**Kick-off: self-cleaning cat litter box**

We are developing a self-cleaning cat litter box for a consumer brand, which will have it made under contract at 60,000 a year. Its customers keep one or two cats in a flat and don't want to sift litter every day. The box must separate the clumps by itself after each visit, store them, and leave clean, level litter.

**Use**
- Cats up to 8 kg; 3.1 kg of clumping litter, with grains up to 5 mm thick and 10 mm long.
- Up to 4 kg of waste between emptyings, taken out in a bag.
- A cleaning cycle of no more than 90 seconds, and treatment of the smell afterwards.
- It weighs the cat, shows the weight on the box and reports to a phone over Wi-Fi.

**Size**
- Within 530 mm wide, 600 mm deep and 560 mm high, also while it works. No more than 9 kg empty.
- An entrance at least 210 mm across at its widest and 170 mm high.
- The cat's first foothold no more than 220 mm above the floor. It carries 80 N at its front edge without the box tipping.

**Safety**
- Nothing moves with a cat inside. A cat that arrives during a cycle, or anything that gets in the way, stops it.
- If the power fails in mid-cycle, everything stays where it is.
- A box that has been put together wrongly after cleaning must not damage itself.

**Supply**
- The brand's own adapter: 12 V, 1 A, with a 5.5 by 2.1 mm plug. The box takes 12 W at most.

**Cleaning**
- Everything that litter and urine touch comes away from the electrics without tools and can be washed with water. Urine must not reach the electrics in daily use.

The choice of processes and suppliers is open.

The designer's answer:

The loads come first. The box carries 8 kg of cat, 3.1 kg of litter and up to 4 kg of waste, but it only ever moves the last two. Damp clumps are loose, so I count about 6 L for 4 kg. Everything wet has to lift off, so no wire may go into the part that holds the litter.

**Where the waste goes**

A rake in a fixed tray needs guides and a drive beside the litter, where urine reaches them. A turning drum needs one axis and can be driven from outside, so I take a drum.

The usual place for the waste would be a drawer under it. Six litres over 400 by 300 mm is 50 mm deep, or about 60 mm with walls. That lifts my 505 mm box to 565 mm and the foothold from 196 to 256 mm, and both break the brief. So the bin rides inside the drum, under a lid at the top, and the drum's underside can sit 25 mm above the floor.

The drum is 480 mm across and 430 mm long, on an axis 265 mm up. It turns 215 degrees anticlockwise, seen from the front. Litter runs through a sieve at the left into a pocket behind it. Clumps roll over the pocket wall and along the bin's underside, where vanes and a back-stop lead them to a port of 95 by 260 mm. Upside down, a flap has fallen open by its own weight, and the clumps drop in. On the way back the flap falls shut, and a 30 degree overshoot levels the litter. The sieve's zigzag slots are 7 mm wide along the drum, or 6.3 mm square to their legs, which passes a 5 mm grain.

**Carrying and turning the drum**

If all 7.1 kg hangs 150 mm to one side, the drum needs 7.1 × 9.81 × 0.15 = 10.4 N m. I design for 10.5 N m, and the rollers' axles add about 0.4 N m. A 12 V worm gearmotor of 500:1 gives 3.2 N m at 7 rpm, so putting it straight on the hub fails by a factor of three. A 17-tooth pinion on an 85-tooth wheel gives 3.2 × 5 × 0.96 = 15.4 N m at 1.4 rpm. The travel of 215 + 245 + 30 = 490 degrees then takes 58 s. The worm locks itself, so a power cut leaves the drum where it is, without a brake.

At the current limit the gearbox gives 4.4 N m, which is 4.4 / 0.01275 = 345 N at the teeth. With module 1.5 and 12 mm of face, the wheel's tooth roots see 345 / (12 × 1.5 × 0.44) = 44 MPa. I choose glass-filled nylon for the wheel and sintered steel for the pinion.

The drum must lift out, so it stands on three points: two acetal rollers under its front neck, 28 degrees each side of bottom, and a 6805 ball bearing on the rear hub, in a half-round saddle. Rollers at both ends would leave the hub floating against the coupling; the saddle centres it there. With everything aboard the drum weighs about 19.4 kg, or 190 N. If the cat stands right at the front, the rollers share 78 + 112 / 2 = 134 N, or 76 N each.

The hub's tapered key drops into a slot in the wheel, in one position only. It is 20 mm high with about 8 mm engaged. At the current limit of 21.1 N m its edge pressure is 21,100 / (8 × 66.7) = 40 MPa, against roughly 65 MPa yield for acetal. That is the most heavily used spot in the drive and goes on the endurance test. A hand-operated buckle closes over bearing and coupling.

The step has to stay level while the drum turns. I hang it in an entrance ring that is captive on the drum's neck but stands still, because its foot drops into a slot in the base. Ring and step lift off with the drum.

**A shell with a hole in its top**

The lid's opening takes 104 degrees out of the drum's circumference, and upside down the lid carries the bin and its waste. A lid that merely lay on a ledge would let the shell spread. Three teeth along each edge tie it in: the left ones snap behind springy clasps, the right ones drop into two eyes and a notch at the seam, and a sprung latch keeps them there. The latch lies flush and has three grooves for the finger, since a ridge 1.2 mm proud would leave the lid only 4 − 1.2 = 2.8 mm to sag over the cradle.

The drum is two polypropylene halves with 3 mm walls. They lap by 12 mm and are tied by five inside straps and two screws under the lid, since polypropylene takes glue badly. Inside lies a dark polypropylene liner, whose hem grips the bead of a soft TPE floor tray all round. Its collar and a fixed sleeve behind the ring lead urine past the running gap.

**Making it**

At 60,000 a year all plastic pieces are injection moulded. The halves of drum and liner are drawn along the drum's axis with 0.6 degrees of draft, and edges where the mould halves shut on each other lean by 3 degrees. The seam's screw holes lie across the draw, so they are drilled in a jig. Polypropylene serves for the base and most of what gets wet, ABS for the front, the ring, the step and the drive's housing, and acetal for rollers, hub, buckle and latch bolt. The motor plate is stamped from galvanised steel.

**Sensing and wiring**

Four bought half-bridge load cells of 50 kg, one over each foot, weigh the whole box and so the cat. An infrared sensor in the base's front watches the space before the entrance, and a shunt reads the motor's current. Any of the three stops the drum, and so does a touch on any of the display's four keys. Since the worm would hold a trapped cat, a touch or a current trip also turns the drum back 30 degrees, which is 63 mm at the entrance's radius. A touch does so even when the drum already stands in mid-cycle. Two Hall switches find the home and dump positions. A third, under the cradle, must see a magnet in the lid at 133 degrees, or the drum turns back 27 degrees before the opening's trailing edge would reach the cradle.

The jack, cells, touch board and infrared board plug into one main board at the rear of the base. Motor, Hall switches and ion unit do too, and the leads up to the rear upright are 150 mm longer so that the base can be opened. The ion unit blows through slots that line up when the drum is at home.

**Assembly and service**

Cells, feet and main board go into the base bottom, then the finished front. The upright with its drive is built on the housing, and ten screws from below close the base. For the drum, the liner halves are joined round the pocket wall and the tray is drawn over their hem. This lining goes into the rear half, which already has its hub and straps; front half, ring, sieve and bin follow. The owner opens the buckle and lifts the drum off; lid, bin, bag holder, sieve and step come out by hand.

**Check against the brief**

- Size: met. 480 mm wide, about 531 mm deep with the jack, 505 mm high.
- Mass: met. 7.3 kg is specified; a tally of the pieces comes nearer 7.8 kg.
- Entrance: met in the opening itself, 240 mm at its widest and 189 mm above the step. Just behind it the bin's vanes hang to 78 mm above the axis in the middle and to 57 mm at the far left, so a tall cat must duck: above the step's level that leaves 78 + 69 = 147 mm, less than the 170 mm asked of the entrance. This stays open: bin and vanes must move up, or the brand must say that 170 mm need only hold in the opening itself.
- Foothold: met at 196 mm. At its nose 80 N tips with 80 × 0.043 = 3.4 N m about the front feet; the empty box holds with about 71 × 0.21 = 15 N m. The strength of step and ring under that load is to be tested.
- Cycle time and holding without power: met, 58 s and a self-locking worm.
- Supply: met in normal running, where the motor takes at most 0.65 A or 7.8 W and the electronics take up to about 1.8 W. At the motor's limit of 0.85 A, which only a start may reach, the sum comes to 12 W with no margin, so that case is to be tested.
- Litter: grain size met. The pocket keeps an estimated 4.3 L at the dump, so a full 3.1 kg lighter than 0.72 kg/L would spill over, and plant pellets of this size usually are lighter. The brand has to name its litter's density, and a lighter one needs a larger pocket. To be tested.
- Waste: to be tested. The bin holds about 12 L, but only some 6 L before waste hinders the flap.
- Wrong assembly: missed in part. A missing lid is caught by weight and by magnet, but nothing senses an open buckle or a lid whose latch hasn't caught; only the current trip acts then. The buckle's catch needs a switch that tells a caught hook from one that only rests on the catch, and the home switch already fills the room behind it. The base needs a sensor that finds a loose lid before its latch edge reaches the cradle, with no wire in the drum. How both work, and where they fit, has to be worked out; the model that follows has neither yet, and each of them holds up its release. With 4 kg of waste the lid sags by an estimated amount just under the cradle's 4 mm gap. That leaves hardly any margin and is to be confirmed on first mouldings. A power cut with the drum upside down adds creep, so the lid must become stiffer or the gap wider.
- Stopping for a cat: missed in part, the rest to be tested. After a touch or a current trip the drum has to turn back even while weight or infrared still sees a cat, so it moves with a cat inside, which the brief rules out; without that the worm would hold a trapped cat. The brand has yet to be asked whether it allows this; if not, the box needs a release that frees the cat without turning the drum, which its load would swing round if the drive merely let go. At the current limit the drum presses with 21.1 / 0.12 = 176 N at the entrance's radius, while a full drum needs only (10.5 + 0.4) / 0.12 = 91 N. So the controller trips at the motor's rated 0.65 A, which is 15.4 / 0.12 = 128 N, and lets the current reach its limit only in the first 0.3 s of a start. Where the load's own weight helps the drum round, as early on the way back, it adds up to 10.5 / 0.12 = 88 N that the current doesn't show, which makes up to 216 N, or 176 + 88 = 264 N in the first 0.3 s of a start. Even 128 N can hurt a cat, so weight and infrared must act first. The trip must also follow the current that the load needs at each angle, and a guard against the remaining force has to be worked out before release. The force that is left is to be measured, and so is a full drum's current, which must stay under the trip.
- Washing without tools: met; the drum has no wires, and its bearing is stainless and sealed.
- Urine sealing, smell, weighing, Wi-Fi and the drum's stiffness under an 8 kg cat: to be tested. The radio for Wi-Fi isn't named in the model yet and has to be chosen first. The rollers stand up through windows that open into the base, so urine that got past the sleeve and collar could enter there. The model has no gutter under them yet; one that keeps it off boards, cells and plugs must be added.

design.py (build123d, millimetres) builds the pieces and their assembly, and ends with product, the parts list, where each made piece names the folder of its shop programs. Its other words: bodies: what moves as one, the first standing still; joins: how the copies of a body hold; joints: a tree, each at 0 in the pose drawn; after: joints that move first; holds_by: the pair that keeps a setting, or hand, or load; stops: copies that meet at the end of a range; couples: gears, screws, belts and cables; springs: their two ends; cables: drawn only; order: each copy with the way it comes from, and how far; show: about six seconds of the product at work; comes_out: pulls right out; limbs: a latch, tab or flap that bends as part of its piece; carries: the load of its use; yearly: how many are made in a year; spec: the ratings, loads, sizes and flows of such a product; turn: leaves its place by turning; aside: pushed off its place meanwhile; drives: what moves each axis; tools: tool points with their payload. Part 1 of 4:

FILE: design.py
"""Self-cleaning cat litter box: a turning drum, with sieve and waste bin inside, on a base that weighs the cat."""

from functools import cache
from math import acos, asin, atan2, copysign, cos, degrees, hypot, radians, sin, sqrt, tan

from build123d import *

# Angles about the drum's axis run clockwise from the top, seen from the front.

# Moulding and fastening
DRAFT = 0.6
SHUT_OFF = 3  # the lean of edges along which a mould's halves shut on each other
WALL = 2.5
PLAY = 0.3
SCAR_D, SCAR_W, SCAR_H, SCAR_DEPTH = 9, 5, 2.5, 0.6  # room for a neighbour's gate scar
SMALL_PILOT, SMALL_CLEAR, SMALL_BOSS = 2.3, 3.2, 6.2  # for tapping screws 2.9
LARGE_PILOT, LARGE_CLEAR, LARGE_BOSS = 2.8, 3.9, 7.4  # for tapping screws 3.5
M4_CLEAR = 4.5
PIN_D, PIN_LENGTH, PIN_HEAD_D, PIN_HEAD_H, PIN_KNURL = 4, 15, 7, 1.5, 7
PIN_SEAT, PIN_EYE = 3.94, 4.25
BEARING_BORE, BEARING_D, BEARING_W, BEARING_INNER_D = 25, 37, 7, 28.8  # 6805
STAKE_W, STAKE_T, STAKE_LAP = 6, 0.8, 1.2  # lugs that are staked hot over a bearing

# Drum: each half's outline is a chain of arcs (radius, slope at its end) from the seam
AXIS_Z = 265
DRUM_R, DRUM_WALL, SEAM_Y = 240, 3, 10
FRONT_ARCS = [(1105, 6.5), (200, 24), (95, 84)]
REAR_ARCS = [(1225, 6), (180, 20), (62, 78), (220, 88)]
LAP, SKIRT, LAP_PLAY, LAP_LEAD = 12, 1.6, 0.25, 4  # the rear half's tongue lies inside the front half's skirt
FLANK_ANGLES, FLOOR_ANGLES = (105, 255), (155, 180, 205)  # screwed straps across the seam
SEAM_SCREW_IN, SEAM_SCREW_L, SEAM_SCREW_HEAD, SEAM_SCREW_SUNK, SEAM_ROOM = 7, 10, 7, 0.15, 7.5
STRAP_W, STRAP_T, STRAP_KEY = 13, 2.5, 3
LUG_IN, LUG_R, LUG_W, LUG_H, LUG_THREAD, LUG_SEAT = 11.2, 230, 6.4, 8.6, 13, 3.5  # screw lugs under the lid
LUG_PLATE_T, LUG_PLATE_LS = 2.3, {-1: 30, 1: 15}  # left and right
DRAIN_D, DRAINS = 6, [(-20, -204), (20, -204)]
DISH_Y, DISH_R, DISH_MOUTH_R = 198, 43, 60  # the rear wall's seat for the hub
CAP_R, CAP_H, CAP_BEAD, CAP_BARB_W = 35, 8, 0.5, 8
AIR_SLOTS, AIR_PITCH, AIR_SLOT_W, AIR_SLOT_L, LOUVRE_W, LOUVRE_H = 5, 5, 3, 22, 28, 9  # the ion unit's way into the drum

# Lid and latch; the latch's sizes hold in the lid's own frame, whose z is the way it comes off
LID_ANGLE, LID_HALF, LID_INNER_R, LID_CORNER, LID_GAP = -8.5, 52, 142, 50, 0.8
LID_PULL = 35
LEDGE_W, LEDGE_ROOT, LEDGE_TOP, LEDGE_UNDER = 6, 3, 3.3, 5.3
LEDGE_SEAM_W, LEDGE_LEAN_L = 8, 60  # from the seam the ledge's edge leans by SHUT_OFF
TOOTH_YS = {-1: -190, 0: SEAM_Y, 1: 188}  # the lid's front, middle and rear teeth, on both its edges
TOOTH_INS = {-1: (39, 27), 1: (7.5, 7.5)}  # from the left and the right edge to the middle tooth and to the others
TOOTH_ANGLES = {-1: LID_ANGLE + LID_PULL - 90, 1: LID_ANGLE + LID_PULL}  # the ways that they point out of the drum
TOOTH_W, TOOTH_T, TOOTH_H, TOOTH_RAMP, TOOTH_LAND, TOOTH_PLAY = 8, 1.8, 4.5, 6, 0.7, 1
TOOTH_LEADS = {-1: (0.8, 3), 1: (0.3, 0.9)}  # how far the hooking face falls back at the tip, and over what height
EYE_BAR = 4  # round the right teeth
CLASP_L, CLASP_TOE, CLASP_PLAY, CLASP_BEND = 23, 5, 0.4, 13  # the springy hooks that take the left teeth
SEAM_CLASP_W, CORNER_CLASP_W = 12, 6
LATCH_X, LATCH_Y, LATCH_W, LATCH_L, LATCH_CORNER, LATCH_TRAVEL = 32, 22, 31, 104, 5, 5.5
GRIP_PITCH, GRIP_W, GRIP_DEPTH = 4, 1.2, 0.8  # the latch's grooves for the finger; nothing on it stands proud, as the lid sags over the cradle
POCKET_FLOOR, POCKET_UNDER = 226.3, 223.9
LATCH_SCREWS = [(LATCH_X + x, LATCH_Y + y) for x in (-7, 7) for y in (-32, 32)]
BOLT_TOP, BOLT_T, BOLT_TIP, BOLT_W, PRONG_W = 223.7, 3, 64.5, 92, 14
NOSE_L, NOSE_H, NOSE_W = 3.8, 7, 2.4  # the ramp under each prong
PRONG_YS = [SEAM_Y + y for y in (-24, 24)]
SPRING_D, SPRING_WIRE, SPRING_FREE, SPRING_COILS = 6, 0.6, 20, 8
SPRING_POST_X, SPRING_Z = 30, 229.5
LID_MAGNET_D, LID_MAGNET_X, LID_MAGNET_Z = 10, -110, 203.5

# Entrance: the drum's neck turns between ring and barrier, which stand still and carry the step
BORE_R, RING_R, RING_FRONT, RING_EDGE, RING_WALL = 120, 141, -233.5, -230.5, 2.4
NECK_R, TRACK_R, NECK_FRONT, NECK_COLLAR, NECK_GAP = 133.3, 136.5, -228, 5, 1.5
RING_SCREW_R, RING_SCREW_ANGLES, RING_REAR = 127.5, range(0, 360, 60), -214
RING_FOOT_W, RING_FOOT_T, RING_FOOT_Y, RING_FOOT_Z, RING_OPEN_W = 90, 2.2, -229.2, -150, 158
BARRIER_R, BARRIER_REAR, BARRIER_WALL = 137, -187, 2
STEP_TOP, STEP_W, STEP_R, STEP_NOSE, STEP_SKIRT, STEP_REAR = -69, 194, 119.95, -255, -223, -190
STEP_WALL, STEP_RIB_ROOT, GRILLE_T = 2.2, 0.8, 4
SLOTS, SLOT_PITCH, SLOT_W, SLOT_REAR, SLOT_MARGIN = 22, 7.3, 4.4, -200, 6.5
FLUTES, FLUTE_DEPTH, STEP_EDGE = 26, 1, 1.2
PEG_X, PEG_W, PEG_T, PEG_H = 80, 10, 3, 2.5
FINGER_X, FINGER_W, FINGER_L, FINGER_T, STEP_TILT = 44, 20, 6, 2.6, 8

# Inside the drum; the bin's sizes hold in a frame turned by LID_ANGLE
TRAY_OUT, TRAY_IN, BEAD_IN, BEAD_TOP, BEAD_H = DRUM_WALL, 5.6, 7.1, -143, 5  # depths under the drum's skin, and the bead on the tray's rim
LINER_OUT, LINER_IN, LINER_LAP = 3.3, 5.3, 6
LINER_GATE_ZS = {-1: -136.6, 1: -80}  # front and rear
EDGE_RELIEF_L, HEM_RELIEF_L = 42, 110
RIDGE_H, RIDGE_SQUEEZE, BEAD_PLAY = 3.5, 0.4, 0.1  # the liner's hem
BLISTER_R, BLISTER_CREST = 45, 229
PANEL_T = 2.2
POCKET_X, POCKET_LOW, POCKET_ROOF, POCKET_FLANGE, POCKET_FLANGE_T = -146, -87, -64, 10, 2.2
GUIDE_ZS, GUIDE_H, GUIDE_FLARE = (-45, 35), 12, 3.5
ROOF_GUIDE_R, ROOF_GUIDE_L, ROOF_GUIDE_YS = 175, 14, {-1: -193, 1: 192}  # front and rear
RAIL_W, RAIL_L, RAIL_T = 12, 340, 2  # the bin's left seat, on the pocket wall
SHELF_X, SHELF_LAP, SHELF_T, SHELF_WEB_X, SHELF_WEB_H = 137, 17, 1.2, 142, 20  # its right seats, in the liners' corners
DEFLECTOR, DEFLECTOR_H = [(-200, -68), (-173, 55)], 14
SIEVE_FRONT, SIEVE_LOW_HOOKS, SIEVE_HIGH_HOOKS = -185, (-130, 0, 130), (-65, 65)
SIEVE_ARM_W, SIEVE_ARM_T, SIEVE_BARB, SIEVE_RAMP, SIEVE_WINDOW = 12, 1.4, 0.7, 0.45, 3
MESH_W, MESH_H, MESH_ZIG, MESH_PITCH, MESH_ROWS = 7, 24, 4, 10.5, (-105, -132, -159)
BIN_FLOOR, BIN_RIGHT, BIN_WALL, BIN_EDGE, BIN_ENDS, BIN_LIMITS = 102, 146, 2, 3.5, (-174, 194), (-177, 197)
BIN_CLIP_XS, BIN_CLIP_L = {-1: 134, 1: 147.5}, 44  # left and right
BIN_RIB_X, BIN_RIB_T, BIN_RIB_H = 22, 1.2, 30
PORT_X0, PORT_X1, PORT_L = 35, 130, 260
VANE_T, VANE_H, BACKSTOP_H = 1.3, 25, 40
FLAP_X, FLAP_LAP, FLAP_PLAY, FLAP_SWING, KNUCKLE_D, KNUCKLE_L, FLAP_TAIL = 132, 2.5, 0.8, 66, 8, 12, 8
HOLDER_FLANGE, HOLDER_RIM, HOLDER_EAR, BAG_GAP = 7, 4, 3.5, 0.25

# Base
BASE_W, BASE_H, BASE_Z, BASE_FRONT, BASE_REAR, BASE_WALL = 466, 136, 86, -252, 270, 2.8
REAR_DRAFT, REAR_EDGE, REAR_REACH = 1.5, 5, 6
DECK_Z, END_X = BASE_Z + BASE_H / 2, (BASE_W - BASE_H) / 2
CRADLE_GAP, NOTCH_FRONT = 4, -238
BASE_LAP, JOINT_Z = 3, 122
BASE_SCREWS = [(s * x, y) for s in (-1, 1) for x, y in ((192, -210), (207, -70), (207, 90), (192, 228), (72, 250))]
WELL_D, WELL_DRAFT = 10, 1
PLINTH_Z, PLINTH_W, PLINTH_ENDS = 12, 340, (-244, 254)
RIB_XS, RIB_YS, RIB_TOP = (-100, -50, 50, 100), (-180, -85, 10, 105, 180), 26
CLIP_SPOTS = [(x, y) for x in (-150, 150) for y in (-130, -40, 60, 140)]  # cable forks
FORK_GAP, FORK_TOP = 9, 37
SOUND_XS, SOUND_Z, SOUND_W, SOUND_L = range(6, 55, 6), 52, 3, 30  # slots in the rear wall for the buzzer's sound and the board's heat
ROLLER_D, ROLLER_W, ROLLER_Y, ROLLER_ANGLES, AXLE_D, AXLE_LENGTH = 34, 6.4, -224.6, (152, 208), 5, 12
CHEEK_W, CHEEK_T, FORK_THROAT, FORK_THROAT_Z = 16, 3, 4.8, 0.9
LID_SWITCH_X, LID_SWITCH_Z, SLOT_LEAD = -180, 87, 6
FEET = [(x, y) for x in (-135, 135) for y in (-212, 222)]
CELL_W, CELL_T, CELL_WINDOW, CELL_SCREW_X = 34, 2.5, 26, 24.5  # half-bridge load cell
FOOT_D, PAD_D, PAD_H = 30, 25, 3
JACK_X, JACK_Z, JACK_HOLE = -105, 52, 8.3  # socket 5.5 x 2.1, M8

# Front
FRONT_Y, FRONT_RIM, DISH_FLOOR, FRONT_SEAT = -258, 3, -248.5, -247.3
FRONT_BACK, FRONT_EDGE = FRONT_SEAT + WALL, BASE_FRONT - 0.2
FRONT_SCREW_XS, FRONT_SCREW_Z, TAB_Y = (-175, -60, 60, 108), -22, -236
STRIP_H, STRIP_T = 13.5, 1.8
WINDOW_W, WINDOW_H = 24, 10.5
WINDOW_FLANGE, WINDOW_FLANGE_W, WINDOW_FLANGE_H, SHROUD_WALL, SHROUD_BAR = 1.2, 29, 12.5, 1.1, 1.6
DISPLAY_D, DISPLAY_Y, RIM_D, LENS_D, LENS_T, DISPLAY_FLOOR = 84, -260, 75, 72, 2.3, 1.6
DISPLAY_SCREW_R, DISPLAY_SCREW_ANGLES, DISPLAY_OPENING = 35, (0, 120, 240), 48
STRIP_GATE, DISPLAY_GATE, RIM_GATE = (-WINDOW_W, -STRIP_H / 2), (0, -DISPLAY_D / 2), (0, -RIM_D / 2)  # on their backs
KEYS, LAMP_D = [(x, z) for x in (-12, 12) for z in (-16, 0)], 4
DIGIT_XS, DIGIT_Z, DIGIT_W, DIGIT_H, SEGMENT_L, SEGMENT_W = (-11, 0, 11), 17, 6.8, 11.2, 3.6, 1.6  # the cat's weight, dark until lit

# Boards
BOARD_T = 1.6
MAIN_W, MAIN_L, MAIN_Y, MAIN_Z = 110, 64, 219, 25
MAIN_HOLES = [(s * (MAIN_W / 2 - 5), t * (MAIN_L / 2 - 5)) for s in (-1, 1) for t in (-1, 1)]
MAIN_PLUGS = {"front left cell": (-49, -16), "infrared": (-49, -5), "rear left cell": (-49, 6), "supply": (-49, 17),
              "front right cell": (49, -16), "touch": (49, -3), "rear right cell": (49, 10),
              "lid switch": (-30, -24), "dump switch": (40, 26), "home switch": (29, 26), "ion": (18, 26), "motor": (7, 26)}
TOUCH_D = 72
INFRARED_W, INFRARED_H, INFRARED_Y, INFRARED_HOLES = 50, 36, -236, [(-20, 0), (20, 0)]

# Rear upright and drive, about the drum's axis
UPRIGHT_FRONT, UPRIGHT_STEP, UPRIGHT_REAR, HEAD_R, UPRIGHT_HALF = 215, 236, 266.3, 80, 118
UPRIGHT_FOOT = DECK_Z - AXIS_Z
UPRIGHT_BOLTS = [(s * x, y) for s in (-1, 1) for x, y in ((86, 234), (100, 255))]
NUT_FLATS, NUT_PLAY, NUT_RIB = 7, 0.1, 1.8  # ISO 10511 M4
UPRIGHT_PEGS, UPRIGHT_RIB_X = [(x, 244) for x in (-40, 80)], 44
CABLE_PORT = (48, 244, 22, 18)  # x, y, width and length
DECK_GATE, DECK_GATE_ROOM = (0, 232), 9  # the housing's gate scar lies under a hole in the upright's sole
COVER_SCREWS = [(s * x, z) for s in (-1, 1) for x, z in ((46, 55), (74, -13), (76, -99))]
COVER_T, COVER_SEAT, VENT_XS, VENT_Z = 3.5, 263.5, range(44, 90, 7), -66
SADDLE_Y = UPRIGHT_FRONT + WALL + 0.2
HUB_SEAT_END = SADDLE_Y + BEARING_W
HUB_R, HUB_SCREW_R, HUB_SCREW_ANGLES, HUB_PILOT_D, HUB_PEG = 40, 27, range(30, 360, 60), 24, (0, 20)
HUB_ROOT = 1  # the fillets on both sides of the hub's flange, and the chamfer of the drum's hole
TONGUE_TOP, TONGUE_TIP, TONGUE_H, TONGUE_L, TONGUE_EDGE = 14, 11.6, 20, 10, 1
MODULE, PINION_TEETH, WHEEL_TEETH, BACKLASH, PINION_ANGLE = 1.5, 17, 85, 0.25, 230
WHEEL_Y, WHEEL_W, WHEEL_WEB, BARREL_D = 253.5, 12, 3, 36
MAGNET_R, MAGNET_D, MAGNET_H, DUMP = 52, 6, 3, 215  # the drum dumps after turning DUMP anticlockwise
HALL_ANGLES = (DUMP / 2 - 180, 180 - DUMP / 2)
HALL_Y, HALL_W, HALL_SCREW_UP = 247.5, 11, 10
GEARBOX_L, GEARBOX_H, GEARBOX_T, GEARBOX_SHAFT_IN = 58, 40, 28, 19  # worm gearmotor 4058
MOTOR_D, MOTOR_L, MOTOR_DROP, SHAFT_D, SHAFT_FLAT, SHAFT_L = 31, 57, 7, 8, 7, 18
GEARBOX_HOLES = [(x, z) for x in (-12, 28) for z in (-14, 14)]
PLATE_Y, PLATE_T, PLATE_SCREWS = 247.5, 2, [(-86, -52), (-64, -80), (-8, -81), (-8, -33)]
PLATE_RIB_T, PLATE_RIB_Y = 1.4, 243
PLATE_RIB_ENDS = [[(-110, -52), (-86, -80)], [(-110, -80), (-64, -111)], [(-64, -80), (-8, -111)], [(-35, -1), (0, -20)]]  # two for each boss
ION_X, ION_Z, ION_Y, ION_EARS, ION_W, ION_L = 71, -62, 226, (-21, 21), 32, 22
BUCKLE_PIVOT, BUCKLE_BAR, BUCKLE_END, BUCKLE_SWING = (30, 10), 3.5, -90, 100
BUCKLE_WEB, BUCKLE_DEPTH, BUCKLE_STOP_L, HOOD_FROM, HOOD_TO = 3, 10.5, 16, 27, 165
CATCH_X, CATCH_Z, CATCH_BARB, HOOK_BEND = -42, 8, 0.6, 7
MOTOR_RPM, GEARBOX_RATIO, GEARBOX_NM, GEARBOX_PEAK_NM, MESH_EFFICIENCY = 3500, 500, 3.2, 4.4, 0.96  # the peak is at the driver's current limit


def sind(angle):
    return sin(radians(angle))


def cosd(angle):
    return cos(radians(angle))


def tand(angle):
    return tan(radians(angle))


def at_angle(r, angle):
    """x and z of a point at r from the drum's axis."""
    return r * sind(angle), r * cosd(angle)


def across(y):
    """A sketch plane square to the drum's axis: it has x and z, and looks to the front."""
    return Plane.XZ.offset(-y)


def level(z):
    return Plane.XY.offset(z)


def cones(plane, spots, d, length, draft=DRAFT):
    """Bosses or core pins: d across at the plane, widening by the draft over their length (negative: behind the plane)."""
    way = plane.z_dir * (1 if length > 0 else -1)
    stands = [Plane(plane.from_local_coords((*spot, 0)), x_dir=plane.x_dir, z_dir=way) for spot in spots]
    if not draft:
        return [Solid.make_cylinder(d / 2, abs(length), stand) for stand in stands]
    return [Solid.make_cone(d / 2, d / 2 + abs(length) * tand(draft), abs(length), stand) for stand in stands]


def slab(x0, x1, y0, y1, z0, z1):
    return Solid.make_box(abs(x1 - x0), abs(y1 - y0), abs(z1 - z0), Plane((min(x0, x1), min(y0, y1), min(z0, z1))))


def nearest(sketch, *spots):
    """The corner of a sketch at each spot."""
    return [sketch.vertices().sort_by_distance((*spot, 0))[0] for spot in spots]


def turned(outline, axis=Axis.Y, rounds=()):
    """A body of revolution from corners (radius, place along the axis); rounds: pairs of a corner and the radius of its fillet."""
    with BuildPart() as body:
        with BuildSketch(Plane.XY if axis == Axis.Y else Plane.XZ) as section:
            Polygon(*outline, align=None)
            for corner, radius in rounds:
                fillet(nearest(section, corner), radius)
        revolve(axis=axis)
    return body.part


def stakes(inner, outer, y, height, angles):
    """Lugs cut from a ring about the drum's axis."""
    slope = height * tand(6)
    whole = turned([(inner, y), (outer, y), (outer - slope, y + height), (inner + slope, y + height)])
    return [whole & slab(-STAKE_W / 2, STAKE_W / 2, y, y + height, 0, 2 * outer).rotate(Axis.Y, a) for a in angles]


def meridian(way, inset=0):
    """Start, middle and end (r, y) of each arc of the drum's front (-1) or rear (1) half, inset under its skin."""
    r, y, slope, arcs = DRUM_R - inset, SEAM_Y, DRAFT, []
    for radius, end in FRONT_ARCS if way < 0 else REAR_ARCS:
        radius -= inset
        arcs.append([(r - radius * (cosd(slope) - cosd(a)), y + way * radius * (sind(a) - sind(slope))) for a in (slope, (slope + end) / 2, end)])
        (r, y), slope = arcs[-1][-1], end
    return arcs


def end_y(way, inset=0):
    """Where the drum's flat front or rear wall lies."""
    return meridian(way, inset)[-1][-1][1]


def radius_at(y, inset):
    """The drum's radius at a place along its axis, inset under its skin."""
    r, reach, slope = DRUM_R - inset, abs(y - SEAM_Y), DRAFT
    for radius, end in FRONT_ARCS if y < SEAM_Y else REAR_ARCS:
        radius -= inset
        rise = sind(slope) + reach / radius
        if rise <= sind(end):
            return r - radius * (cosd(slope) - sqrt(1 - rise**2))
        r, reach, slope = r - radius * (cosd(slope) - cosd(end)), reach - radius * (sind(end) - sind(slope)), end
    return 0


@cache
def barrel(inset, ways=(-1, 1), pointed=False):
    """The drum's solid shape, inset under its skin: both halves or one. Pointed: the rear end runs on as a cone."""
    with BuildPart() as body:
        with BuildSketch():
            with BuildLine():
                tips = []
                for way in ways:
                    for arc in meridian(way, inset):
                        ThreePointArc(*arc)
                    r, y = arc[-1]
                    tips.append((0, y + (r / tand(REAR_ARCS[-1][1]) if pointed and way > 0 else 0)))
                    Line((r, y), tips[-1])
                if len(ways) == 1:
                    Polyline(tips[0], (0, SEAM_Y), (DRUM_R - inset, SEAM_Y))
                else:
                    Line(*tips)
            make_face()
        revolve(axis=Axis.Y)
    return body.part.rotate(Axis.Y, 90)


def lid_sector(hub_r, corner, inset, draft, length, angle, ways):
    """A sector outside a hub, with round corners and its sides inset from the lid's. From the seam it widens by a draft over a length."""
    reach, grow, centre_r = 800, length * tand(draft), hub_r + corner
    centre_angle = LID_HALF - degrees(asin((corner + inset) / centre_r))
    hub_r, corner = hub_r - grow, corner + grow
    cx, cz = at_angle(centre_r, centre_angle)
    on_hub = at_angle(hub_r, centre_angle)
    middle, on_side = [(cx + dx, cz + dz) for dx, dz in (at_angle(corner, a) for a in ((centre_angle + LID_HALF + 270) / 2, LID_HALF + 90))]
    far = on_side[0] + reach * sind(LID_HALF), on_side[1] + reach * cosd(LID_HALF)
    with BuildSketch() as sector:
        with BuildLine():
            ThreePointArc((-on_hub[0], on_hub[1]), (0, hub_r), on_hub)
            for s in (-1, 1):
                ThreePointArc(*[(s * x, z) for x, z in (on_hub, middle, on_side)])
            Polyline((-on_side[0], on_side[1]), (-far[0], far[1]), far, on_side)
        make_face()
    face = sector.face() if sector.face().normal_at().Z > 0 else -sector.face()
    prism = Solid.extrude_taper(face, (0, 0, length), draft)
    halves = [Rot(0, angle, 0) * (Plane((0, SEAM_Y + way * length, 0), x_dir=(way, 0, 0), z_dir=(0, -way, 0)).location * prism) for way in ways]
    return halves[0].fuse(*halves[1:]) if len(halves) > 1 else halves[0]


@cache
def opening(grow, angle=LID_ANGLE, ways=(-1, 1)):
    """The lid's sector, grown on all sides and turned to an angle. It widens from the seam to both ends by the draft."""
    return lid_sector(LID_INNER_R + 2.5 - grow, LID_CORNER + grow, -grow, DRAFT, 300, angle, ways)


@cache
def throat(way):
    """The opening inside the ledge near the seam. The lugs lie in its corners, and it widens from them by the shut-off's lean"""
    return lid_sector(hypot(LUG_R, LUG_IN) - LUG_W / 2, LUG_W / 2, LEDGE_SEAM_W, SHUT_OFF, 200, LID_ANGLE, (way,))


def stretch(way, start, end):
    """All that lies between two distances from the seam, to the front (-1) or rear (1)."""
    return slab(-2 * DRUM_R, 2 * DRUM_R, SEAM_Y + way * start, SEAM_Y + way * end, -2 * DRUM_R, 2 * DRUM_R)


def stadium(section):
    """A solid with round ends about the base's two end axes, from a section of corners (distance from the middle line, y)."""
    with BuildPart() as body:
        with BuildSketch(Plane.YZ):
            Polygon(*[(y, r) for r, y in section if r], *[(y, -r) for r, y in reversed(section) if r], align=None)
        extrude(amount=END_X, both=True)
        for s in (-1, 1):
            with BuildSketch():
                Polygon(*[(s * (END_X + r), y) for r, y in section], align=None)
            end = revolve(axis=Axis((s * END_X, 0, 0), (0, 1, 0)), revolution_arc=180, mode=Mode.PRIVATE)
            add(end.rotate(Axis((s * END_X, 0, 0), (0, 1, 0)), -90))
    return body.part


def gear_outline(teeth, backlash, tooth_at, trim=0):
    """Involute spur teeth of 20 degrees, with a tooth pointing at an angle; trim comes off all round."""
    pitch_r = MODULE * teeth / 2
    base_r, tip_r, root_r = pitch_r * cosd(20), pitch_r + MODULE - trim, pitch_r - 1.25 * MODULE - trim

    def half_angle(r):
        involute = [tan(a) - a for a in (radians(20), acos(min(base_r / r, 1)))]
        return 90 / teeth + degrees(involute[0] - involute[1] - (backlash / 2 + trim) / pitch_r)

    low_r = max(base_r, root_r)
    edges = []
    for k in range(teeth):
        middle = tooth_at + k * 360 / teeth
        for s in (-1, 1):
            flank = [at_angle(r, middle + s * half_angle(r)) for r in (low_r, (low_r + tip_r) / 2, tip_r)]
            edges.append(Edge.make_three_point_arc(*flank))
            if low_r > root_r:
                edges.append(Edge.make_line(flank[0], at_angle(root_r, middle + s * half_angle(root_r))))
        edges.append(Edge.make_line(*[at_angle(tip_r, middle + s * half_angle(tip_r)) for s in (-1, 1)]))
        edges.append(Edge.make_line(at_angle(root_r, middle + half_angle(root_r)), at_angle(root_r, middle + 360 / teeth - half_angle(root_r))))
    return Face(Wire(edges))


RING_SCREWS = [at_angle(RING_SCREW_R, a) for a in RING_SCREW_ANGLES]
SEAM_ANGLES = FLANK_ANGLES + FLOOR_ANGLES
HUB_SCREWS = [at_angle(HUB_SCREW_R, a) for a in HUB_SCREW_ANGLES]
LUGS = [at_angle(hypot(LUG_R, LUG_IN), LID_ANGLE + s * (LID_HALF - degrees(atan2(LUG_IN, LUG_R)))) for s in (-1, 1)]
ROLLERS = [at_angle(TRACK_R + ROLLER_D / 2, a) for a in ROLLER_ANGLES]
PINION = at_angle(MODULE * (PINION_TEETH + WHEEL_TEETH) / 2, PINION_ANGLE)
HALLS = [at_angle(MAGNET_R, a) for a in HALL_ANGLES]
DISPLAY_SCREWS = [at_angle(DISPLAY_SCREW_R, a) for a in DISPLAY_SCREW_ANGLES]
LENS_SEAT = DISPLAY_Y + LENS_T
TOUCH_Y = LENS_SEAT + DISPLAY_FLOOR
# Each digit's seven segments, a to g, as x, z and turn; then the decimal point
SEGMENTS = [(0, DIGIT_H / 2, 0), (DIGIT_W / 2, DIGIT_H / 4, 90), (DIGIT_W / 2, -DIGIT_H / 4, 90), (0, -DIGIT_H / 2, 0), (-DIGIT_W / 2, -DIGIT_H / 4, 90),
            (-DIGIT_W / 2, DIGIT_H / 4, 90), (0, 0, 0), (DIGIT_XS[-1] / 2, -DIGIT_H / 2 - 1.2, 0)]
DIGITS = [[(middle + x, DIGIT_Z + z, turn) for x, z, turn in SEGMENTS[:7 if middle else 8]] for middle in DIGIT_XS]


# ---------------------------------------------------------------- drum


def lug(way, side):
    """A screw lug at the seam. It hangs from a plate that is joined to the ledge's edge"""
    x, top = -side * (LUG_IN - 2), DRUM_R - LEDGE_TOP - 2 * PLAY
    with BuildPart() as body:
        with BuildSketch(across(SEAM_Y)):
            with Locations((x, LUG_R - LUG_W / 2 + LUG_H)):
                RectangleRounded(LUG_W + 4, 2 * LUG_H, 2.5, align=(Align.CENTER, Align.MAX))
        extrude(amount=-way * (LUG_THREAD if way < 0 else LUG_SEAT), taper=DRAFT)
        with BuildSketch(across(SEAM_Y)):
            with Locations((x + side, top - LUG_PLATE_T / 2)):
                Rectangle(LUG_W + 4, LUG_PLATE_T)
        extrude(amount=-way * LUG_PLATE_LS[side], taper=DRAFT)
    return body.part.rotate(Axis.Y, LID_ANGLE + side * LID_HALF) & throat(way)


def bolt_catch(way):
    """A square catch under the ledge for the latch bolt"""
    with BuildPart() as catch:
        with BuildSketch(across(SEAM_Y)):
            with Locations((BOLT_TIP - 1.5, POCKET_UNDER + 0.35)):
                Rectangle(13, 2.3, align=(Align.CENTER, Align.MIN))
        extrude(amount=-way * 40, taper=-DRAFT)
    return catch.part.rotate(Axis.Y, LID_ANGLE + LID_PULL) & barrel(LEDGE_TOP + 0.5)


def tooth_spot(side, end, inset, aside=0):
    """x and z of the face that a left (-1) or right (1) tooth of the lid hooks with, inset under the skin and aside along the axis.
    Its frame's z is the way that it points out of the drum."""
    lean = LID_ANGLE + side * LID_HALF - TOOTH_ANGLES[side]
    x = radius_at(TOOTH_YS[end], LEDGE_TOP) * sind(lean) - side * TOOTH_INS[side][abs(end)] * cosd(lean)
    return x, sqrt(radius_at(TOOTH_YS[end] + aside, inset) ** 2 - x**2)


TOOTH_ROOM = TOOTH_W / 2 + TOOTH_PLAY


def seam_notch(way, side):
    """Half of a middle tooth's room: in a clasp at the left, between the shell's edge and the lug at the right"""
    x, top = tooth_spot(side, 0, LEDGE_TOP - (1 if side > 0 else 5))
    ends = (x - TOOTH_RAMP - PLAY, x + TOOTH_RAMP + PLAY) if side > 0 else (x - CLASP_L, x + CLASP_PLAY)
    with BuildPart() as notch:
        with BuildSketch(across(SEAM_Y)):
            with Locations((ends[0], top)):
                Rectangle(ends[1] - ends[0], 2 * TOOTH_H, align=(Align.MIN, Align.MAX))
        extrude(amount=-way * TOOTH_ROOM, taper=SHUT_OFF)
    return notch.part.rotate(Axis.Y, TOOTH_ANGLES[side])


def seam_clasp(way):
    """A springy hook that runs on from the left lug's plate"""
    x, top = tooth_spot(-1, 0, LEDGE_TOP)[0], DRUM_R - LEDGE_TOP - 2 * PLAY
    with BuildPart() as clasp:
        with BuildSketch(across(SEAM_Y)):
            Circle(top)
            Circle(top - LUG_PLATE_T, mode=Mode.SUBTRACT)
            with Locations((x + CLASP_TOE, top)):
                Rectangle(CLASP_L + 2 * CLASP_TOE, LID_INNER_R, align=(Align.MAX, Align.MAX), mode=Mode.INTERSECT)
        extrude(amount=-way * (TOOTH_ROOM + SEAM_CLASP_W), taper=DRAFT)
    return clasp.part.rotate(Axis.Y, TOOTH_ANGLES[-1]) - seam_notch(way, -1)


def corner_clasp(way):
    """The outline of a springy hook that runs on from the left ledge; its toe points away from the seam"""
    (x, top), (_, bottom) = tooth_spot(-1, way, LEDGE_TOP, -way * TOOTH_ROOM), tooth_spot(-1, way, LEDGE_UNDER, way * (TOOTH_W / 2 - TOOTH_PLAY))
    root, tip, reach = x - CLASP_L - LEDGE_ROOT, x + CLASP_TOE, 4 * TOOTH_ROOM
    with BuildPart() as clasp:
        with BuildSketch(across(TOOTH_YS[way] - way * reach)) as outline:
            Polygon((root, top), (x, top), (x, bottom), (tip, bottom), (tip, top + CORNER_CLASP_W), (root, top + CORNER_CLASP_W), align=None)
            fillet(outline.vertices().group_by(Axis.X)[-1], CLASP_TOE / 2)
            fillet(nearest(outline, (x, top)), TOOTH_PLAY / 2)
        extrude(amount=-2 * way * reach, taper=DRAFT)
    return clasp.part.rotate(Axis.Y, TOOTH_ANGLES[-1])


def corner_eye(way, bar=0):
    """The eye for a tooth at a right corner of the lid; with a bar, the outline of the ledge's tab that it lies in"""
    (x, top), (_, bottom) = tooth_spot(1, way, LEDGE_TOP, -way * TOOTH_ROOM), tooth_spot(1, way, LEDGE_UNDER, way * TOOTH_ROOM)
    reach = 2 * (TOOTH_ROOM + bar)
    with BuildPart() as eye:
        with BuildSketch(across(TOOTH_YS[way] - way * reach)):
            with Locations((x + TOOTH_RAMP / 2, (top + bottom) / 2)):
                RectangleRounded(TOOTH_RAMP + PLAY + 2 * bar, top - bottom + 2 * bar, PLAY + bar / 2)
        extrude(amount=-2 * way * reach, taper=DRAFT if bar else -DRAFT)
    return eye.part.rotate(Axis.Y, TOOTH_ANGLES[1])


def half_shell(way):
    """One half of the drum, with the lid's opening, the ledge that the lid lies on, and the clasps and eyes for its teeth."""
    ways = (way,)
    tabs = [corner_clasp(way), corner_eye(way, EYE_BAR)]
    with BuildPart() as ledge:
        add(barrel(LEDGE_TOP, ways))
        add(barrel(LEDGE_UNDER, ways), mode=Mode.SUBTRACT)
        add(opening(LEDGE_ROOT, ways=ways), mode=Mode.INTERSECT)
        add(bolt_catch(way))
        add(throat(way), mode=Mode.SUBTRACT)
        add((opening(-LEDGE_W, ways=ways) & stretch(way, LEDGE_LEAN_L, DRUM_R)) - tabs, mode=Mode.SUBTRACT)
        add([seam_notch(way, 1), corner_eye(way)], mode=Mode.SUBTRACT)
    with BuildPart() as room:
        add(barrel(DRUM_WALL, ways))
        add(opening(LEDGE_ROOT, ways=ways) - barrel(LEDGE_TOP + 1, ways), mode=Mode.SUBTRACT)
    with BuildPart() as shell:
        add(barrel(0, ways))
        add([room.part, opening(0, ways=ways)], mode=Mode.SUBTRACT)
        add(ledge.part)
        add([lug(way, side) for side in (-1, 1)])
        add(seam_clasp(way))
    return shell.part


def lap_ring(outer, inner, length, flare, lead=0):
    """A ring in front of the seam, between two depths under the skin, with a lead-in; it stops short of the ledge and of the screws' pads."""
    slope, tip = length * tand(DRAFT), SEAM_Y - length
    nose = [(DRUM_R - outer - slope, tip + LAP_LEAD), (DRUM_R - outer - slope - lead, tip)] if lead else [(DRUM_R - outer - slope, tip)]
    with BuildPart() as ring:
        add(turned([(DRUM_R - outer, SEAM_Y), *nose, (DRUM_R - inner + slope, tip), (DRUM_R - inner, SEAM_Y)]))
        add(opening(LEDGE_ROOT + flare, ways=(-1,)), mode=Mode.SUBTRACT)
        with BuildSketch(across(SEAM_Y)):
            with Locations(*[Location(at_angle(DRUM_R, a), -a) for a in SEAM_ANGLES]):
                Rectangle(STRAP_W + 3 + 2 * flare, 20)
        extrude(amount=length, taper=-3, mode=Mode.SUBTRACT)
    return ring.part


def seam_seat(angle, way, depth=SEAM_SCREW_SUNK):
    """A place on the axis of a seam screw in the front (-1) or rear (1) half, under the skin; its z points outward."""
    y = SEAM_Y + way * SEAM_SCREW_IN
    return Rot(0, angle, 0) * Pos(0, y, radius_at(y, depth))


def seam_holes(way):
    """Countersunk holes in the half's full wall"""
    head, r = SEAM_SCREW_HEAD / 2, LARGE_CLEAR / 2
    hole = turned([(0, 1), (head + 1, 1), (r, r - head), (r, -DRUM_WALL - 1), (0, -DRUM_WALL - 1)], Axis.Z)
    return [seam_seat(angle, way) * hole for angle in SEAM_ANGLES]


def strap_key(play):
    """Keeps a strap square while only its rear screw is in"""
    inner, half = DRUM_R - DRUM_WALL, STRAP_KEY / 2 + play
    return slab(-half, half, SEAM_Y, SEAM_Y + STRAP_KEY + play, inner - 1, inner + 1 + play)


def scar_room(way):
    """A shallow pocket inside the front (-1) or rear (1) wall, which takes the gate scar of the liner"""
    return cones(across(end_y(way, DRUM_WALL) + way * SCAR_DEPTH), [(0, LINER_GATE_ZS[way])], SCAR_D, 2 * way * SCAR_DEPTH, 30)[0]


STRAP_UNDER = DRUM_R - DRUM_WALL - STRAP_T


@cache
def make_seam_strap():
    """Lies inside the shell and ties its halves together with a screw in each; its bevelled edge leads the front half on"""
    screws = [(0, SEAM_Y + way * SEAM_SCREW_IN) for way in (-1, 1)]
    with BuildPart() as strap:
        with BuildSketch(level(STRAP_UNDER)):
            with Locations((0, SEAM_Y)):
                SlotCenterToCenter(2 * SEAM_SCREW_IN, STRAP_W, rotation=90)
        extrude(amount=STRAP_T)
        chamfer(strap.faces().sort_by(Axis.Z)[-1].edges(), STRAP_T / 2)
        add(barrel(DRUM_WALL + 0.01), mode=Mode.INTERSECT)
        add([strap_key(0), *cones(level(STRAP_UNDER), screws, LARGE_BOSS, DRUM_R - SEAM_SCREW_L - PLAY - STRAP_UNDER, -DRAFT)])
        add(cones(level(DRUM_R - DRUM_WALL), screws, LARGE_PILOT - 0.1, -SEAM_SCREW_L), mode=Mode.SUBTRACT)
    return strap.part


@cache
def make_drum_front(drilled=True):
    wall, inside = end_y(-1), end_y(-1, DRUM_WALL)
    with BuildPart() as shell:
        add(half_shell(-1))
        add(lap_ring(SKIRT, DRUM_WALL + 1, LAP + PLAY, 0.5), mode=Mode.SUBTRACT)
        # the entrance's neck, whose outside is the track for the rollers
        add(turned([(0, NECK_FRONT), (TRACK_R - 0.04, NECK_FRONT), (TRACK_R + 0.02, ROLLER_Y), (TRACK_R + 0.08, wall - 1), (TRACK_R + 1, wall), (0, wall)]))
        add(cones(across(NECK_FRONT), [(0, 0)], 2 * NECK_R, NECK_FRONT - inside - 1), mode=Mode.SUBTRACT)
        add(cones(across(SEAM_Y), LUGS, SMALL_PILOT + 0.1, LUG_THREAD, -0.5), mode=Mode.SUBTRACT)
        add(scar_room(-1), mode=Mode.SUBTRACT)
        if drilled:
            add(seam_holes(-1), mode=Mode.SUBTRACT)
    return shell.part


def air_slots(y, length):
    """The grille through which the ion unit blows; those of upright and drum face each other when the drum is at home"""
    with BuildPart() as slots:
        with BuildSketch(across(y)):
            with Locations((ION_X, ION_Z)), GridLocations(AIR_PITCH, 0, AIR_SLOTS, 1):
                SlotOverall(AIR_SLOT_L, AIR_SLOT_W, rotation=90)
        extrude(amount=length)
    return slots.solids()


def hub_dish(inset, gap=0):
    """The hollow in the rear wall that the hub lies in."""
    mouth = end_y(1) + 5
    flare = (DISH_MOUTH_R - DISH_R) / (end_y(1) - DISH_Y)
    floor_r = DISH_R + inset / 3 + gap
    return turned([(0, DISH_Y - inset), (floor_r, DISH_Y - inset), (floor_r + flare * (mouth - DISH_Y + inset), mouth), (0, mouth)])


@cache
def make_drum_rear(drilled=True):
    with BuildPart() as shell:
        add(half_shell(1))
        add(lap_ring(SKIRT + LAP_PLAY, DRUM_WALL + 0.15, LAP, 0.5 + PLAY, 0.4))
        add([strap_key(0.1).rotate(Axis.Y, a) for a in SEAM_ANGLES], mode=Mode.SUBTRACT)
        add(hub_dish(DRUM_WALL) & barrel(DRUM_WALL / 2))
        add(hub_dish(0), mode=Mode.SUBTRACT)
        for spots, d in (([(0, 0)], HUB_PILOT_D + 0.2), (HUB_SCREWS, LARGE_CLEAR), ([HUB_PEG], 4.2)):
            add(cones(across(DISH_Y), spots, d, DRUM_WALL, 0), mode=Mode.SUBTRACT)
        add(cones(across(DISH_Y - HUB_ROOT), [(0, 0)], HUB_PILOT_D + 0.2, -HUB_ROOT, 45), mode=Mode.SUBTRACT)
        add(cones(across(end_y(1)), DRAINS, DRAIN_D, 50, -1), mode=Mode.SUBTRACT)
        add([*air_slots(end_y(1), DRUM_WALL), scar_room(1)], mode=Mode.SUBTRACT)
        add(cones(across(SEAM_Y), LUGS, SMALL_CLEAR, -LUG_SEAT, 0), mode=Mode.SUBTRACT)
        if drilled:
            add(seam_holes(1), mode=Mode.SUBTRACT)
    return shell.part


# The liner's hem laps inside the floor tray's rim all round. Its groove takes the bead, and the ridge under it squeezes the tray against the shell.
# Each level is a height at the seam and the way that its draft runs from there: up (1) or down (-1) toward the drum's ends.
LINER_T = LINER_IN - LINER_OUT
RIDGE_OUT, HEM_OUT, HEM_IN = TRAY_IN - RIDGE_SQUEEZE, BEAD_IN + BEAD_PLAY, BEAD_IN + BEAD_PLAY + LINER_T
HEM_TOP, GROOVE_TOP = (BEAD_TOP + BEAD_PLAY + LINER_T, 1), (BEAD_TOP + BEAD_PLAY, 1)
GROOVE_BOTTOM, HEM_BOTTOM = (BEAD_TOP - BEAD_H - BEAD_PLAY, -1), (BEAD_TOP - BEAD_H - RIDGE_H, -1)
UNDER_ALL, OVER_ALL = (-2 * DRUM_R, -1), (2 * DRUM_R, 1)


def layer(low, high):
    """All that lies between two levels."""
    reach = 1.5 * DRUM_R
    low, high = ([(SEAM_Y + y, z + rise * abs(y) * tand(DRAFT)) for y in (-reach, 0, reach)] for z, rise in (low, high))
    with BuildPart() as body:
        with BuildSketch(Plane.YZ):
            Polygon(*low, *reversed(high), align=None)
        extrude(amount=reach, both=True)
    return body.part


def flats(inset, way, draft=DRAFT):
    """What a flat on each flank takes off the liner, to make room for a seam strap."""
    r = DRUM_R - inset - SEAM_ROOM
    with BuildPart() as wedge:
        with BuildSketch(Plane.YZ):
            Polygon(*[(SEAM_Y + way * y, z) for y, z in ((0, r), (DRUM_R, r - DRUM_R * tand(draft)), (DRUM_R, 2 * r), (0, 2 * r))[::way]], align=None)
        extrude(amount=DRUM_R / 3, both=True)
    return [wedge.part.rotate(Axis.Y, a) for a in FLANK_ANGLES]


@cache
def lining(inset, way):
    """One half of the drum's solid shape with the flats, inset under its skin."""
    return barrel(inset, (way,)).cut(*flats(inset, way))


def liner_lap(inset, length, draft=DRAFT):
    """The lining's section at the seam, drawn forward."""
    return cones(across(SEAM_Y), [(0, 0)], 2 * (DRUM_R - inset), length, -draft)[0].cut(*flats(inset, -1, draft))


def lap_field(gap):
    """Where the liner's halves lap: from above the hem to below the lid's ledge."""
    return layer((HEM_TOP[0] + gap, 1), OVER_ALL) - opening(LEDGE_ROOT + 3 + gap, ways=(-1,))


def pocket_guides(way):
    """Ribs that flare toward the seam and take the pocket wall's end; the pair on its roof keeps it from turning in the drum"""
    half = PANEL_T / 2 + PLAY / 2 + 0.5 + GUIDE_H * tand(GUIDE_FLARE)
    with BuildPart() as ribs:
        with BuildSketch(across(end_y(way, LINER_IN) - way * GUIDE_H)):
            with Locations(*[(POCKET_X + PANEL_T / 2 + s * half, z) for s in (-1, 1) for z in GUIDE_ZS]):
                Rectangle(1, 26)
        extrude(amount=-way * (GUIDE_H + 1), taper=-GUIDE_FLARE)
        with BuildSketch(across(ROOF_GUIDE_YS[way])):
            with Locations(Location(at_angle(ROOF_GUIDE_R, POCKET_ROOF), -POCKET_ROOF)), Locations(*[(PANEL_T / 2 + s * half, 0) for s in (-1, 1)]):
                Rectangle(1, ROOF_GUIDE_L)
        extrude(amount=-way * (GUIDE_H + 1), taper=-GUIDE_FLARE)
    return ribs.part


def bin_shelf(way):
    """A shelf on a web, which carries the bin's right front (-1) or right rear (1) corner"""
    top = BIN_FLOOR - PLAY
    with BuildPart() as shelf:
        with BuildSketch(across(BIN_LIMITS[way > 0] - way * SHELF_LAP)):
            with Locations((SHELF_X, top)):
                Rectangle(DRUM_R - SHELF_X, SHELF_T, align=(Align.MIN, Align.MAX))
            with Locations((SHELF_WEB_X, top)):
                Rectangle(SHELF_T, SHELF_WEB_H, align=(Align.CENTER, Align.MAX))
        extrude(amount=-way * 3 * SHELF_LAP, taper=-DRAFT)
    return shelf.part.rotate(Axis.Y, LID_ANGLE)


@cache
def liner_room(way):
    with BuildPart() as room:
        add(lining(LINER_IN, way))
        add(layer(UNDER_ALL, HEM_TOP) - barrel(HEM_IN), mode=Mode.SUBTRACT)
    return room.part


def edge_relief(way):
    """Near the seam the liner runs nearly along its axis, so the edges of its opening are eased from inside to a cone of the shut-off's lean"""
    r = radius_at(SEAM_Y + way * EDGE_RELIEF_L, LINER_IN) + EDGE_RELIEF_L * tand(SHUT_OFF)
    length = EDGE_RELIEF_L + 4
    narrowing = Pos(0, way * (length + 1), 0) * opening(LEDGE_ROOT + 1.5, ways=(-way,))
    return cones(across(SEAM_Y), [(0, 0)], 2 * r, -way * length, -SHUT_OFF)[0] & narrowing


def hem_relief(way):
    """The hem's lower edge is eased likewise, from outside; the ridge above it still squeezes the tray"""
    cone = cones(across(SEAM_Y), [(0, 0)], 2 * (DRUM_R - RIDGE_OUT - 0.1), -way * HEM_RELIEF_L, -SHUT_OFF)
    return (layer(UNDER_ALL, (HEM_BOTTOM[0] + PLAY, 1)) & stretch(way, 0, HEM_RELIEF_L)) - cone


def half_liner(way):
    with BuildPart() as liner:
        add(lining(LINER_OUT, way))
        add(layer(UNDER_ALL, GROOVE_TOP) - barrel(RIDGE_OUT), mode=Mode.SUBTRACT)
        add(layer(GROOVE_BOTTOM, GROOVE_TOP) - barrel(HEM_OUT), mode=Mode.SUBTRACT)
        add(layer(UNDER_ALL, HEM_BOTTOM), mode=Mode.SUBTRACT)
        add(liner_room(way) - pocket_guides(way) - bin_shelf(way), mode=Mode.SUBTRACT)
        add(opening(LEDGE_ROOT + 0.5, ways=(way,)), mode=Mode.SUBTRACT)
        add([edge_relief(way), hem_relief(way)], mode=Mode.SUBTRACT)
    return liner.part


COLLAR_Y = end_y(-1, LINER_IN) + NECK_COLLAR


@cache
def make_liner_front():
    """The dark inner wall, shut in between the shell and the rear liner. Its collar leads liquid round the entrance's running gap."""
    with BuildPart() as liner:
        add(half_liner(-1))
        add(liner_lap(LINER_OUT + LINER_T / 2 - 0.05, LINER_LAP + PLAY) & lap_field(1), mode=Mode.SUBTRACT)
        add(cones(across(COLLAR_Y), [(0, 0)], 2 * (NECK_R + LINER_T), NECK_COLLAR + 1))
        add(cones(across(end_y(-1, LINER_OUT)), [(0, 0)], 2 * NECK_R, -NECK_COLLAR - LINER_T), mode=Mode.SUBTRACT)
    return liner.part


LINER_FLOOR = DISH_Y - LINER_IN
CAP_RIM, CAP_CATCH = LINER_FLOOR - 0.1, LINER_FLOOR - CAP_H + 2.5


def cap_windows(front):
    """Three places round the collar, each with a barb and a window behind it; they widen to the rear by the shut-off's lean"""
    with BuildPart() as windows:
        with BuildSketch(across(LINER_FLOOR - CAP_H)):
            with PolarLocations(CAP_R + 0.4, 3, start_angle=90):
                Rectangle(1.8, CAP_BARB_W)
        extrude(amount=-CAP_H - LINER_IN, taper=-SHUT_OFF)
        split(bisect_by=across(front), keep=Keep.BOTTOM)
    return windows.solids()


def louvre(wall):
    """A hood over the air grille, open downward so that spray can't get in; with no wall, its hollow"""
    face, low, high = end_y(1, LINER_OUT) - wall, ION_Z - AIR_SLOT_L / 2 - 4, ION_Z + AIR_SLOT_L / 2 + 4 + wall
    with BuildPart() as hood:
        with BuildSketch(Plane.YZ.offset(ION_X)):
            Polygon((face - LOUVRE_H, low), (face + wall / 2, low), (face + wall / 2, high), (face - LOUVRE_H / 2, high - LOUVRE_H), align=None)
        extrude(amount=LOUVRE_W, both=True)
        with BuildSketch(across(end_y(1, LINER_OUT))):
            with Locations((ION_X, ION_Z + 2 * LOUVRE_W - AIR_SLOT_L / 2 - 3 - (0 if wall else PLAY))):
                Rectangle(LOUVRE_W + 2 * wall, 4 * LOUVRE_W)
        extrude(amount=2 * LOUVRE_H, taper=3, mode=Mode.INTERSECT)
    return hood.part


@cache
def make_liner_rear():
    """The hub's screws hold it; it has a collar with three barbs for the hub cap, and a tongue that laps the front liner."""
    top = LINER_FLOOR - CAP_H
    bead = turned([(CAP_R - 1, top + 0.3), (CAP_R - 0.2, top + 0.3), (CAP_R + CAP_BEAD, top + 2), (CAP_R + CAP_BEAD, CAP_CATCH), (CAP_R - 1, CAP_CATCH)])
    tongue = liner_lap(LINER_OUT + LINER_T / 2 + 0.05, LINER_LAP) - liner_lap(LINER_IN, LINER_LAP, -DRAFT)
    with BuildPart() as liner:
        add([half_liner(1), tongue & lap_field(1 + PLAY), louvre(LINER_T)])
        add(louvre(0), mode=Mode.SUBTRACT)
        add(hub_dish(LINER_IN, 1) & barrel(LINER_OUT + 1))
        add(hub_dish(DRUM_WALL, 0.5), mode=Mode.SUBTRACT)
        add(turned([(CAP_R - 1.8, LINER_FLOOR), (CAP_R - 1.6, top), (CAP_R - 0.15, top), (CAP_R, LINER_FLOOR)]))
        add([bead & window for window in cap_windows(top)])
        add([window - turned([(0, top), (CAP_R, top), (CAP_R, DISH_Y), (0, DISH_Y)]) for window in cap_windows(LINER_FLOOR)], mode=Mode.SUBTRACT)
        for spots, d in (([(0, 0)], HUB_PILOT_D + 0.2), (HUB_SCREWS, LARGE_CLEAR)):
            add(cones(across(LINER_FLOOR), spots, d, -LINER_IN, 0), mode=Mode.SUBTRACT)
    return liner.part


def latch_pocket(grow):
    """The sunk pocket that the latch slides in."""
    with BuildPart() as pocket:
        with BuildSketch(level(POCKET_FLOOR - grow)):
            with Locations((LATCH_X - LATCH_TRAVEL / 2, LATCH_Y)):
                RectangleRounded(LATCH_W + LATCH_TRAVEL + 2 * PLAY + 1.6 * grow, LATCH_L + 2 * PLAY + 1.6 * grow, LATCH_CORNER + PLAY + 0.8 * grow)
        extrude(amount=25, taper=-DRAFT)
    return pocket.part

def lid_tooth(side, end):
    """A blade under the lid that hooks behind a clasp's toe or an eye's bar. A rib backs it, and is the ramp on which it goes in.
    The right rear tooth is turned round: it bears with its ramp, and so lets go first when the lid is lifted at the latch"""
    y, bar = TOOTH_YS[end], tooth_spot(side, end, DRUM_WALL)[0]
    x, back = (bar + TOOTH_RAMP, -1) if side == end == 1 else (bar, side)
    root, foot, tip = (sqrt(radius_at(y, DRUM_WALL + depth) ** 2 - (x + back * u) ** 2) for u, depth in ((0, 0), (TOOTH_RAMP, 0), (0, TOOTH_H)))
    lead, lead_h = TOOTH_LEADS[side]
    top, rise = max(root, foot) + TOOTH_W, tooth_spot(side, end, DRUM_WALL, 0.5)[1] - tooth_spot(side, end, DRUM_WALL, -0.5)[1]
    section = [(-1, top), (-1, tip + lead_h * (1 + lead) / lead), (lead, tip), (lead + TOOTH_LAND, tip), (TOOTH_RAMP, foot), (TOOTH_RAMP, top)]
    with BuildPart() as tooth:
        with BuildSketch(across(y)):
            Polygon(*[(x + back * u, z) for u, z in section[::back]], align=None)
        extrude(amount=TOOTH_W, dir=(0, 1, rise), both=True)
        with BuildSketch(level(root + TOOTH_W)):
            with Locations((x + back * TOOTH_T / 2, y)):
                Rectangle(TOOTH_T + 0.2, TOOTH_W)
            with Locations((x + back * (TOOTH_RAMP + 1) / 2, y)):
                Rectangle(TOOTH_RAMP, TOOTH_T)
        extrude(amount=-3 * TOOTH_W, taper=DRAFT, mode=Mode.INTERSECT)
    return tooth.part.rotate(Axis.Y, TOOTH_ANGLES[side] - LID_ANGLE - LID_PULL) & barrel(DRUM_WALL / 2)


@cache
def make_bin_lid(staked=True):
    """Its teeth tie it to both edges of the opening, so that lid and shell are a closed ring when the waste lies on it."""
    with BuildPart() as lid:
        add(barrel(0))
        add(barrel(DRUM_WALL), mode=Mode.SUBTRACT)
        add(opening(-LID_GAP, -LID_PULL), mode=Mode.INTERSECT)
        add([lid_tooth(side, end) for side in (-1, 1) for end in TOOTH_YS])
        add(latch_pocket(POCKET_FLOOR - POCKET_UNDER) & barrel(DRUM_WALL / 2))
        add(latch_pocket(0), mode=Mode.SUBTRACT)
        with BuildSketch(level(POCKET_FLOOR)):  # slots for the latch's bosses
            with Locations(*[(x - LATCH_TRAVEL / 2, y) for x, y in LATCH_SCREWS]):
                SlotCenterToCenter(LATCH_TRAVEL - 0.3, SMALL_BOSS + 0.4)
        extrude(amount=POCKET_UNDER - POCKET_FLOOR, mode=Mode.SUBTRACT)
        with BuildSketch(level(POCKET_FLOOR)):  # the spring's post
            with Locations((SPRING_POST_X - 1, LATCH_Y)):
                Rectangle(2, SPRING_D)
        extrude(amount=SPRING_D + 0.6, taper=DRAFT)
        # a seat for the magnet by which the base knows that the lid is on; two lugs are staked over it
        add(cones(level(LID_MAGNET_Z), [(LID_MAGNET_X, SEAM_Y)], LID_MAGNET_D + 3, 15)[0] & barrel(DRUM_WALL / 2))
        add(cones(level(LID_MAGNET_Z), [(LID_MAGNET_X, SEAM_Y)], LID_MAGNET_D + 0.1, MAGNET_H, 0), mode=Mode.SUBTRACT)
        tip, height = (LID_MAGNET_D / 2 - STAKE_LAP, STAKE_T) if staked else (LID_MAGNET_D / 2 + 0.1, 2.5 * STAKE_T)
        add([Pos(LID_MAGNET_X, SEAM_Y, LID_MAGNET_Z) * Rot(-90, 0, 0) * stake for stake in stakes(tip, LID_MAGNET_D / 2 + 1.3, 0, height, (0, 180))])
        add(cones(level(LID_MAGNET_Z), [(LID_MAGNET_X, SEAM_Y)], LID_MAGNET_D - 1, 15, -1)[0] & barrel(DRUM_WALL), mode=Mode.SUBTRACT)
    return lid.part


LATCH_UNDER = POCKET_FLOOR + 0.1


@cache
def make_latch():
    """A cap that slides in the lid's pocket; its bosses reach through to the bolt."""
    with BuildPart() as hollow:
        with BuildSketch(level(LATCH_UNDER)):
            with Locations((LATCH_X, LATCH_Y)):
                RectangleRounded(LATCH_W - 4, LATCH_L - 4, LATCH_CORNER - 2)
        extrude(amount=20, taper=DRAFT)
        add(barrel(2), mode=Mode.INTERSECT)
        roof = hollow.edges().filter_by(lambda edge: edge.bounding_box().min.Z > LATCH_UNDER + 1)
        fillet(roof, 1)
        with BuildSketch(level(LATCH_UNDER)):  # the spring's channel
            with Locations(*[(LATCH_X, LATCH_Y + s * (SPRING_D / 2 + 1.2)) for s in (-1, 1)]):
                Rectangle(LATCH_W, 1.2)
        extrude(amount=20, taper=-DRAFT, mode=Mode.SUBTRACT)
    with BuildPart() as latch:
        with BuildSketch(level(LATCH_UNDER)):
            with Locations((LATCH_X, LATCH_Y)):
                RectangleRounded(LATCH_W, LATCH_L, LATCH_CORNER)
        extrude(amount=20, taper=DRAFT)
        add(barrel(0), mode=Mode.INTERSECT)
        with BuildSketch(across(LATCH_Y + LATCH_L)):  # straight grooves for the finger, which run out in the round skin
            for x in (LATCH_X - GRIP_PITCH, LATCH_X, LATCH_X + GRIP_PITCH):
                half, floor = GRIP_W / 2, sqrt(DRUM_R**2 - x**2) - GRIP_DEPTH
                Polygon((x - half, floor), (x + half, floor), (x + half + 1, floor + 5), (x - half - 1, floor + 5), align=None)
        extrude(amount=2 * LATCH_L, mode=Mode.SUBTRACT)
        add(hollow.part, mode=Mode.SUBTRACT)
        add([boss & barrel(1) for boss in cones(level(BOLT_TOP), LATCH_SCREWS, SMALL_BOSS, 20)])
        add(cones(level(BOLT_TOP), LATCH_SCREWS, SMALL_PILOT, 10.5, -0.5), mode=Mode.SUBTRACT)
    return latch.part


@cache
def make_latch_bolt():
    """Screwed under the latch; its two prongs reach under the drum's ledge"""
    with BuildPart() as bolt:
        with BuildSketch(level(BOLT_TOP)) as plan:
            with Locations((LATCH_X, LATCH_Y)):
                Rectangle(LATCH_W - 6, BOLT_W)
            with Locations(*[((LATCH_X + BOLT_TIP) / 2, y) for y in PRONG_YS]):
                Rectangle(BOLT_TIP - LATCH_X, PRONG_W)
            fillet(plan.vertices(), 1.2)
            with Locations(*LATCH_SCREWS):
                Circle(SMALL_CLEAR / 2, mode=Mode.SUBTRACT)
        extrude(amount=-BOLT_T)
        with BuildSketch(Plane.XZ):  # lead-in
            Polygon((BOLT_TIP - 2.8, BOLT_TOP - BOLT_T), (BOLT_TIP, BOLT_TOP - BOLT_T), (BOLT_TIP, BOLT_TOP - 1), align=None)
        extrude(amount=BOLT_W, both=True, mode=Mode.SUBTRACT)
        for y in PRONG_YS:  # steep ramps, on which the ledge pushes the bolt back as the lid goes down
            with BuildSketch(across(y)):
                Polygon((BOLT_TIP, BOLT_TOP - 1), (LATCH_X, BOLT_TOP - 1), (LATCH_X, BOLT_TOP - BOLT_T), (BOLT_TIP - NOSE_L - 2, BOLT_TOP - NOSE_H),
                        (BOLT_TIP - NOSE_L, BOLT_TOP - NOSE_H), align=None)
            extrude(amount=NOSE_W / 2, both=True)
    return bolt.part


SPRING_FITTED = LATCH_X + LATCH_W / 2 - 2.1 - SPRING_POST_X


@cache
def make_latch_spring():
    with BuildPart() as spring:
        with BuildSketch():
            Circle(SPRING_D / 2)
            Circle(SPRING_D / 2 - SPRING_WIRE, mode=Mode.SUBTRACT)
        extrude(amount=SPRING_FITTED)
    return spring.part


RING_RIM, BARRIER_FLANGE = end_y(-1) - NECK_GAP, COLLAR_Y + NECK_GAP
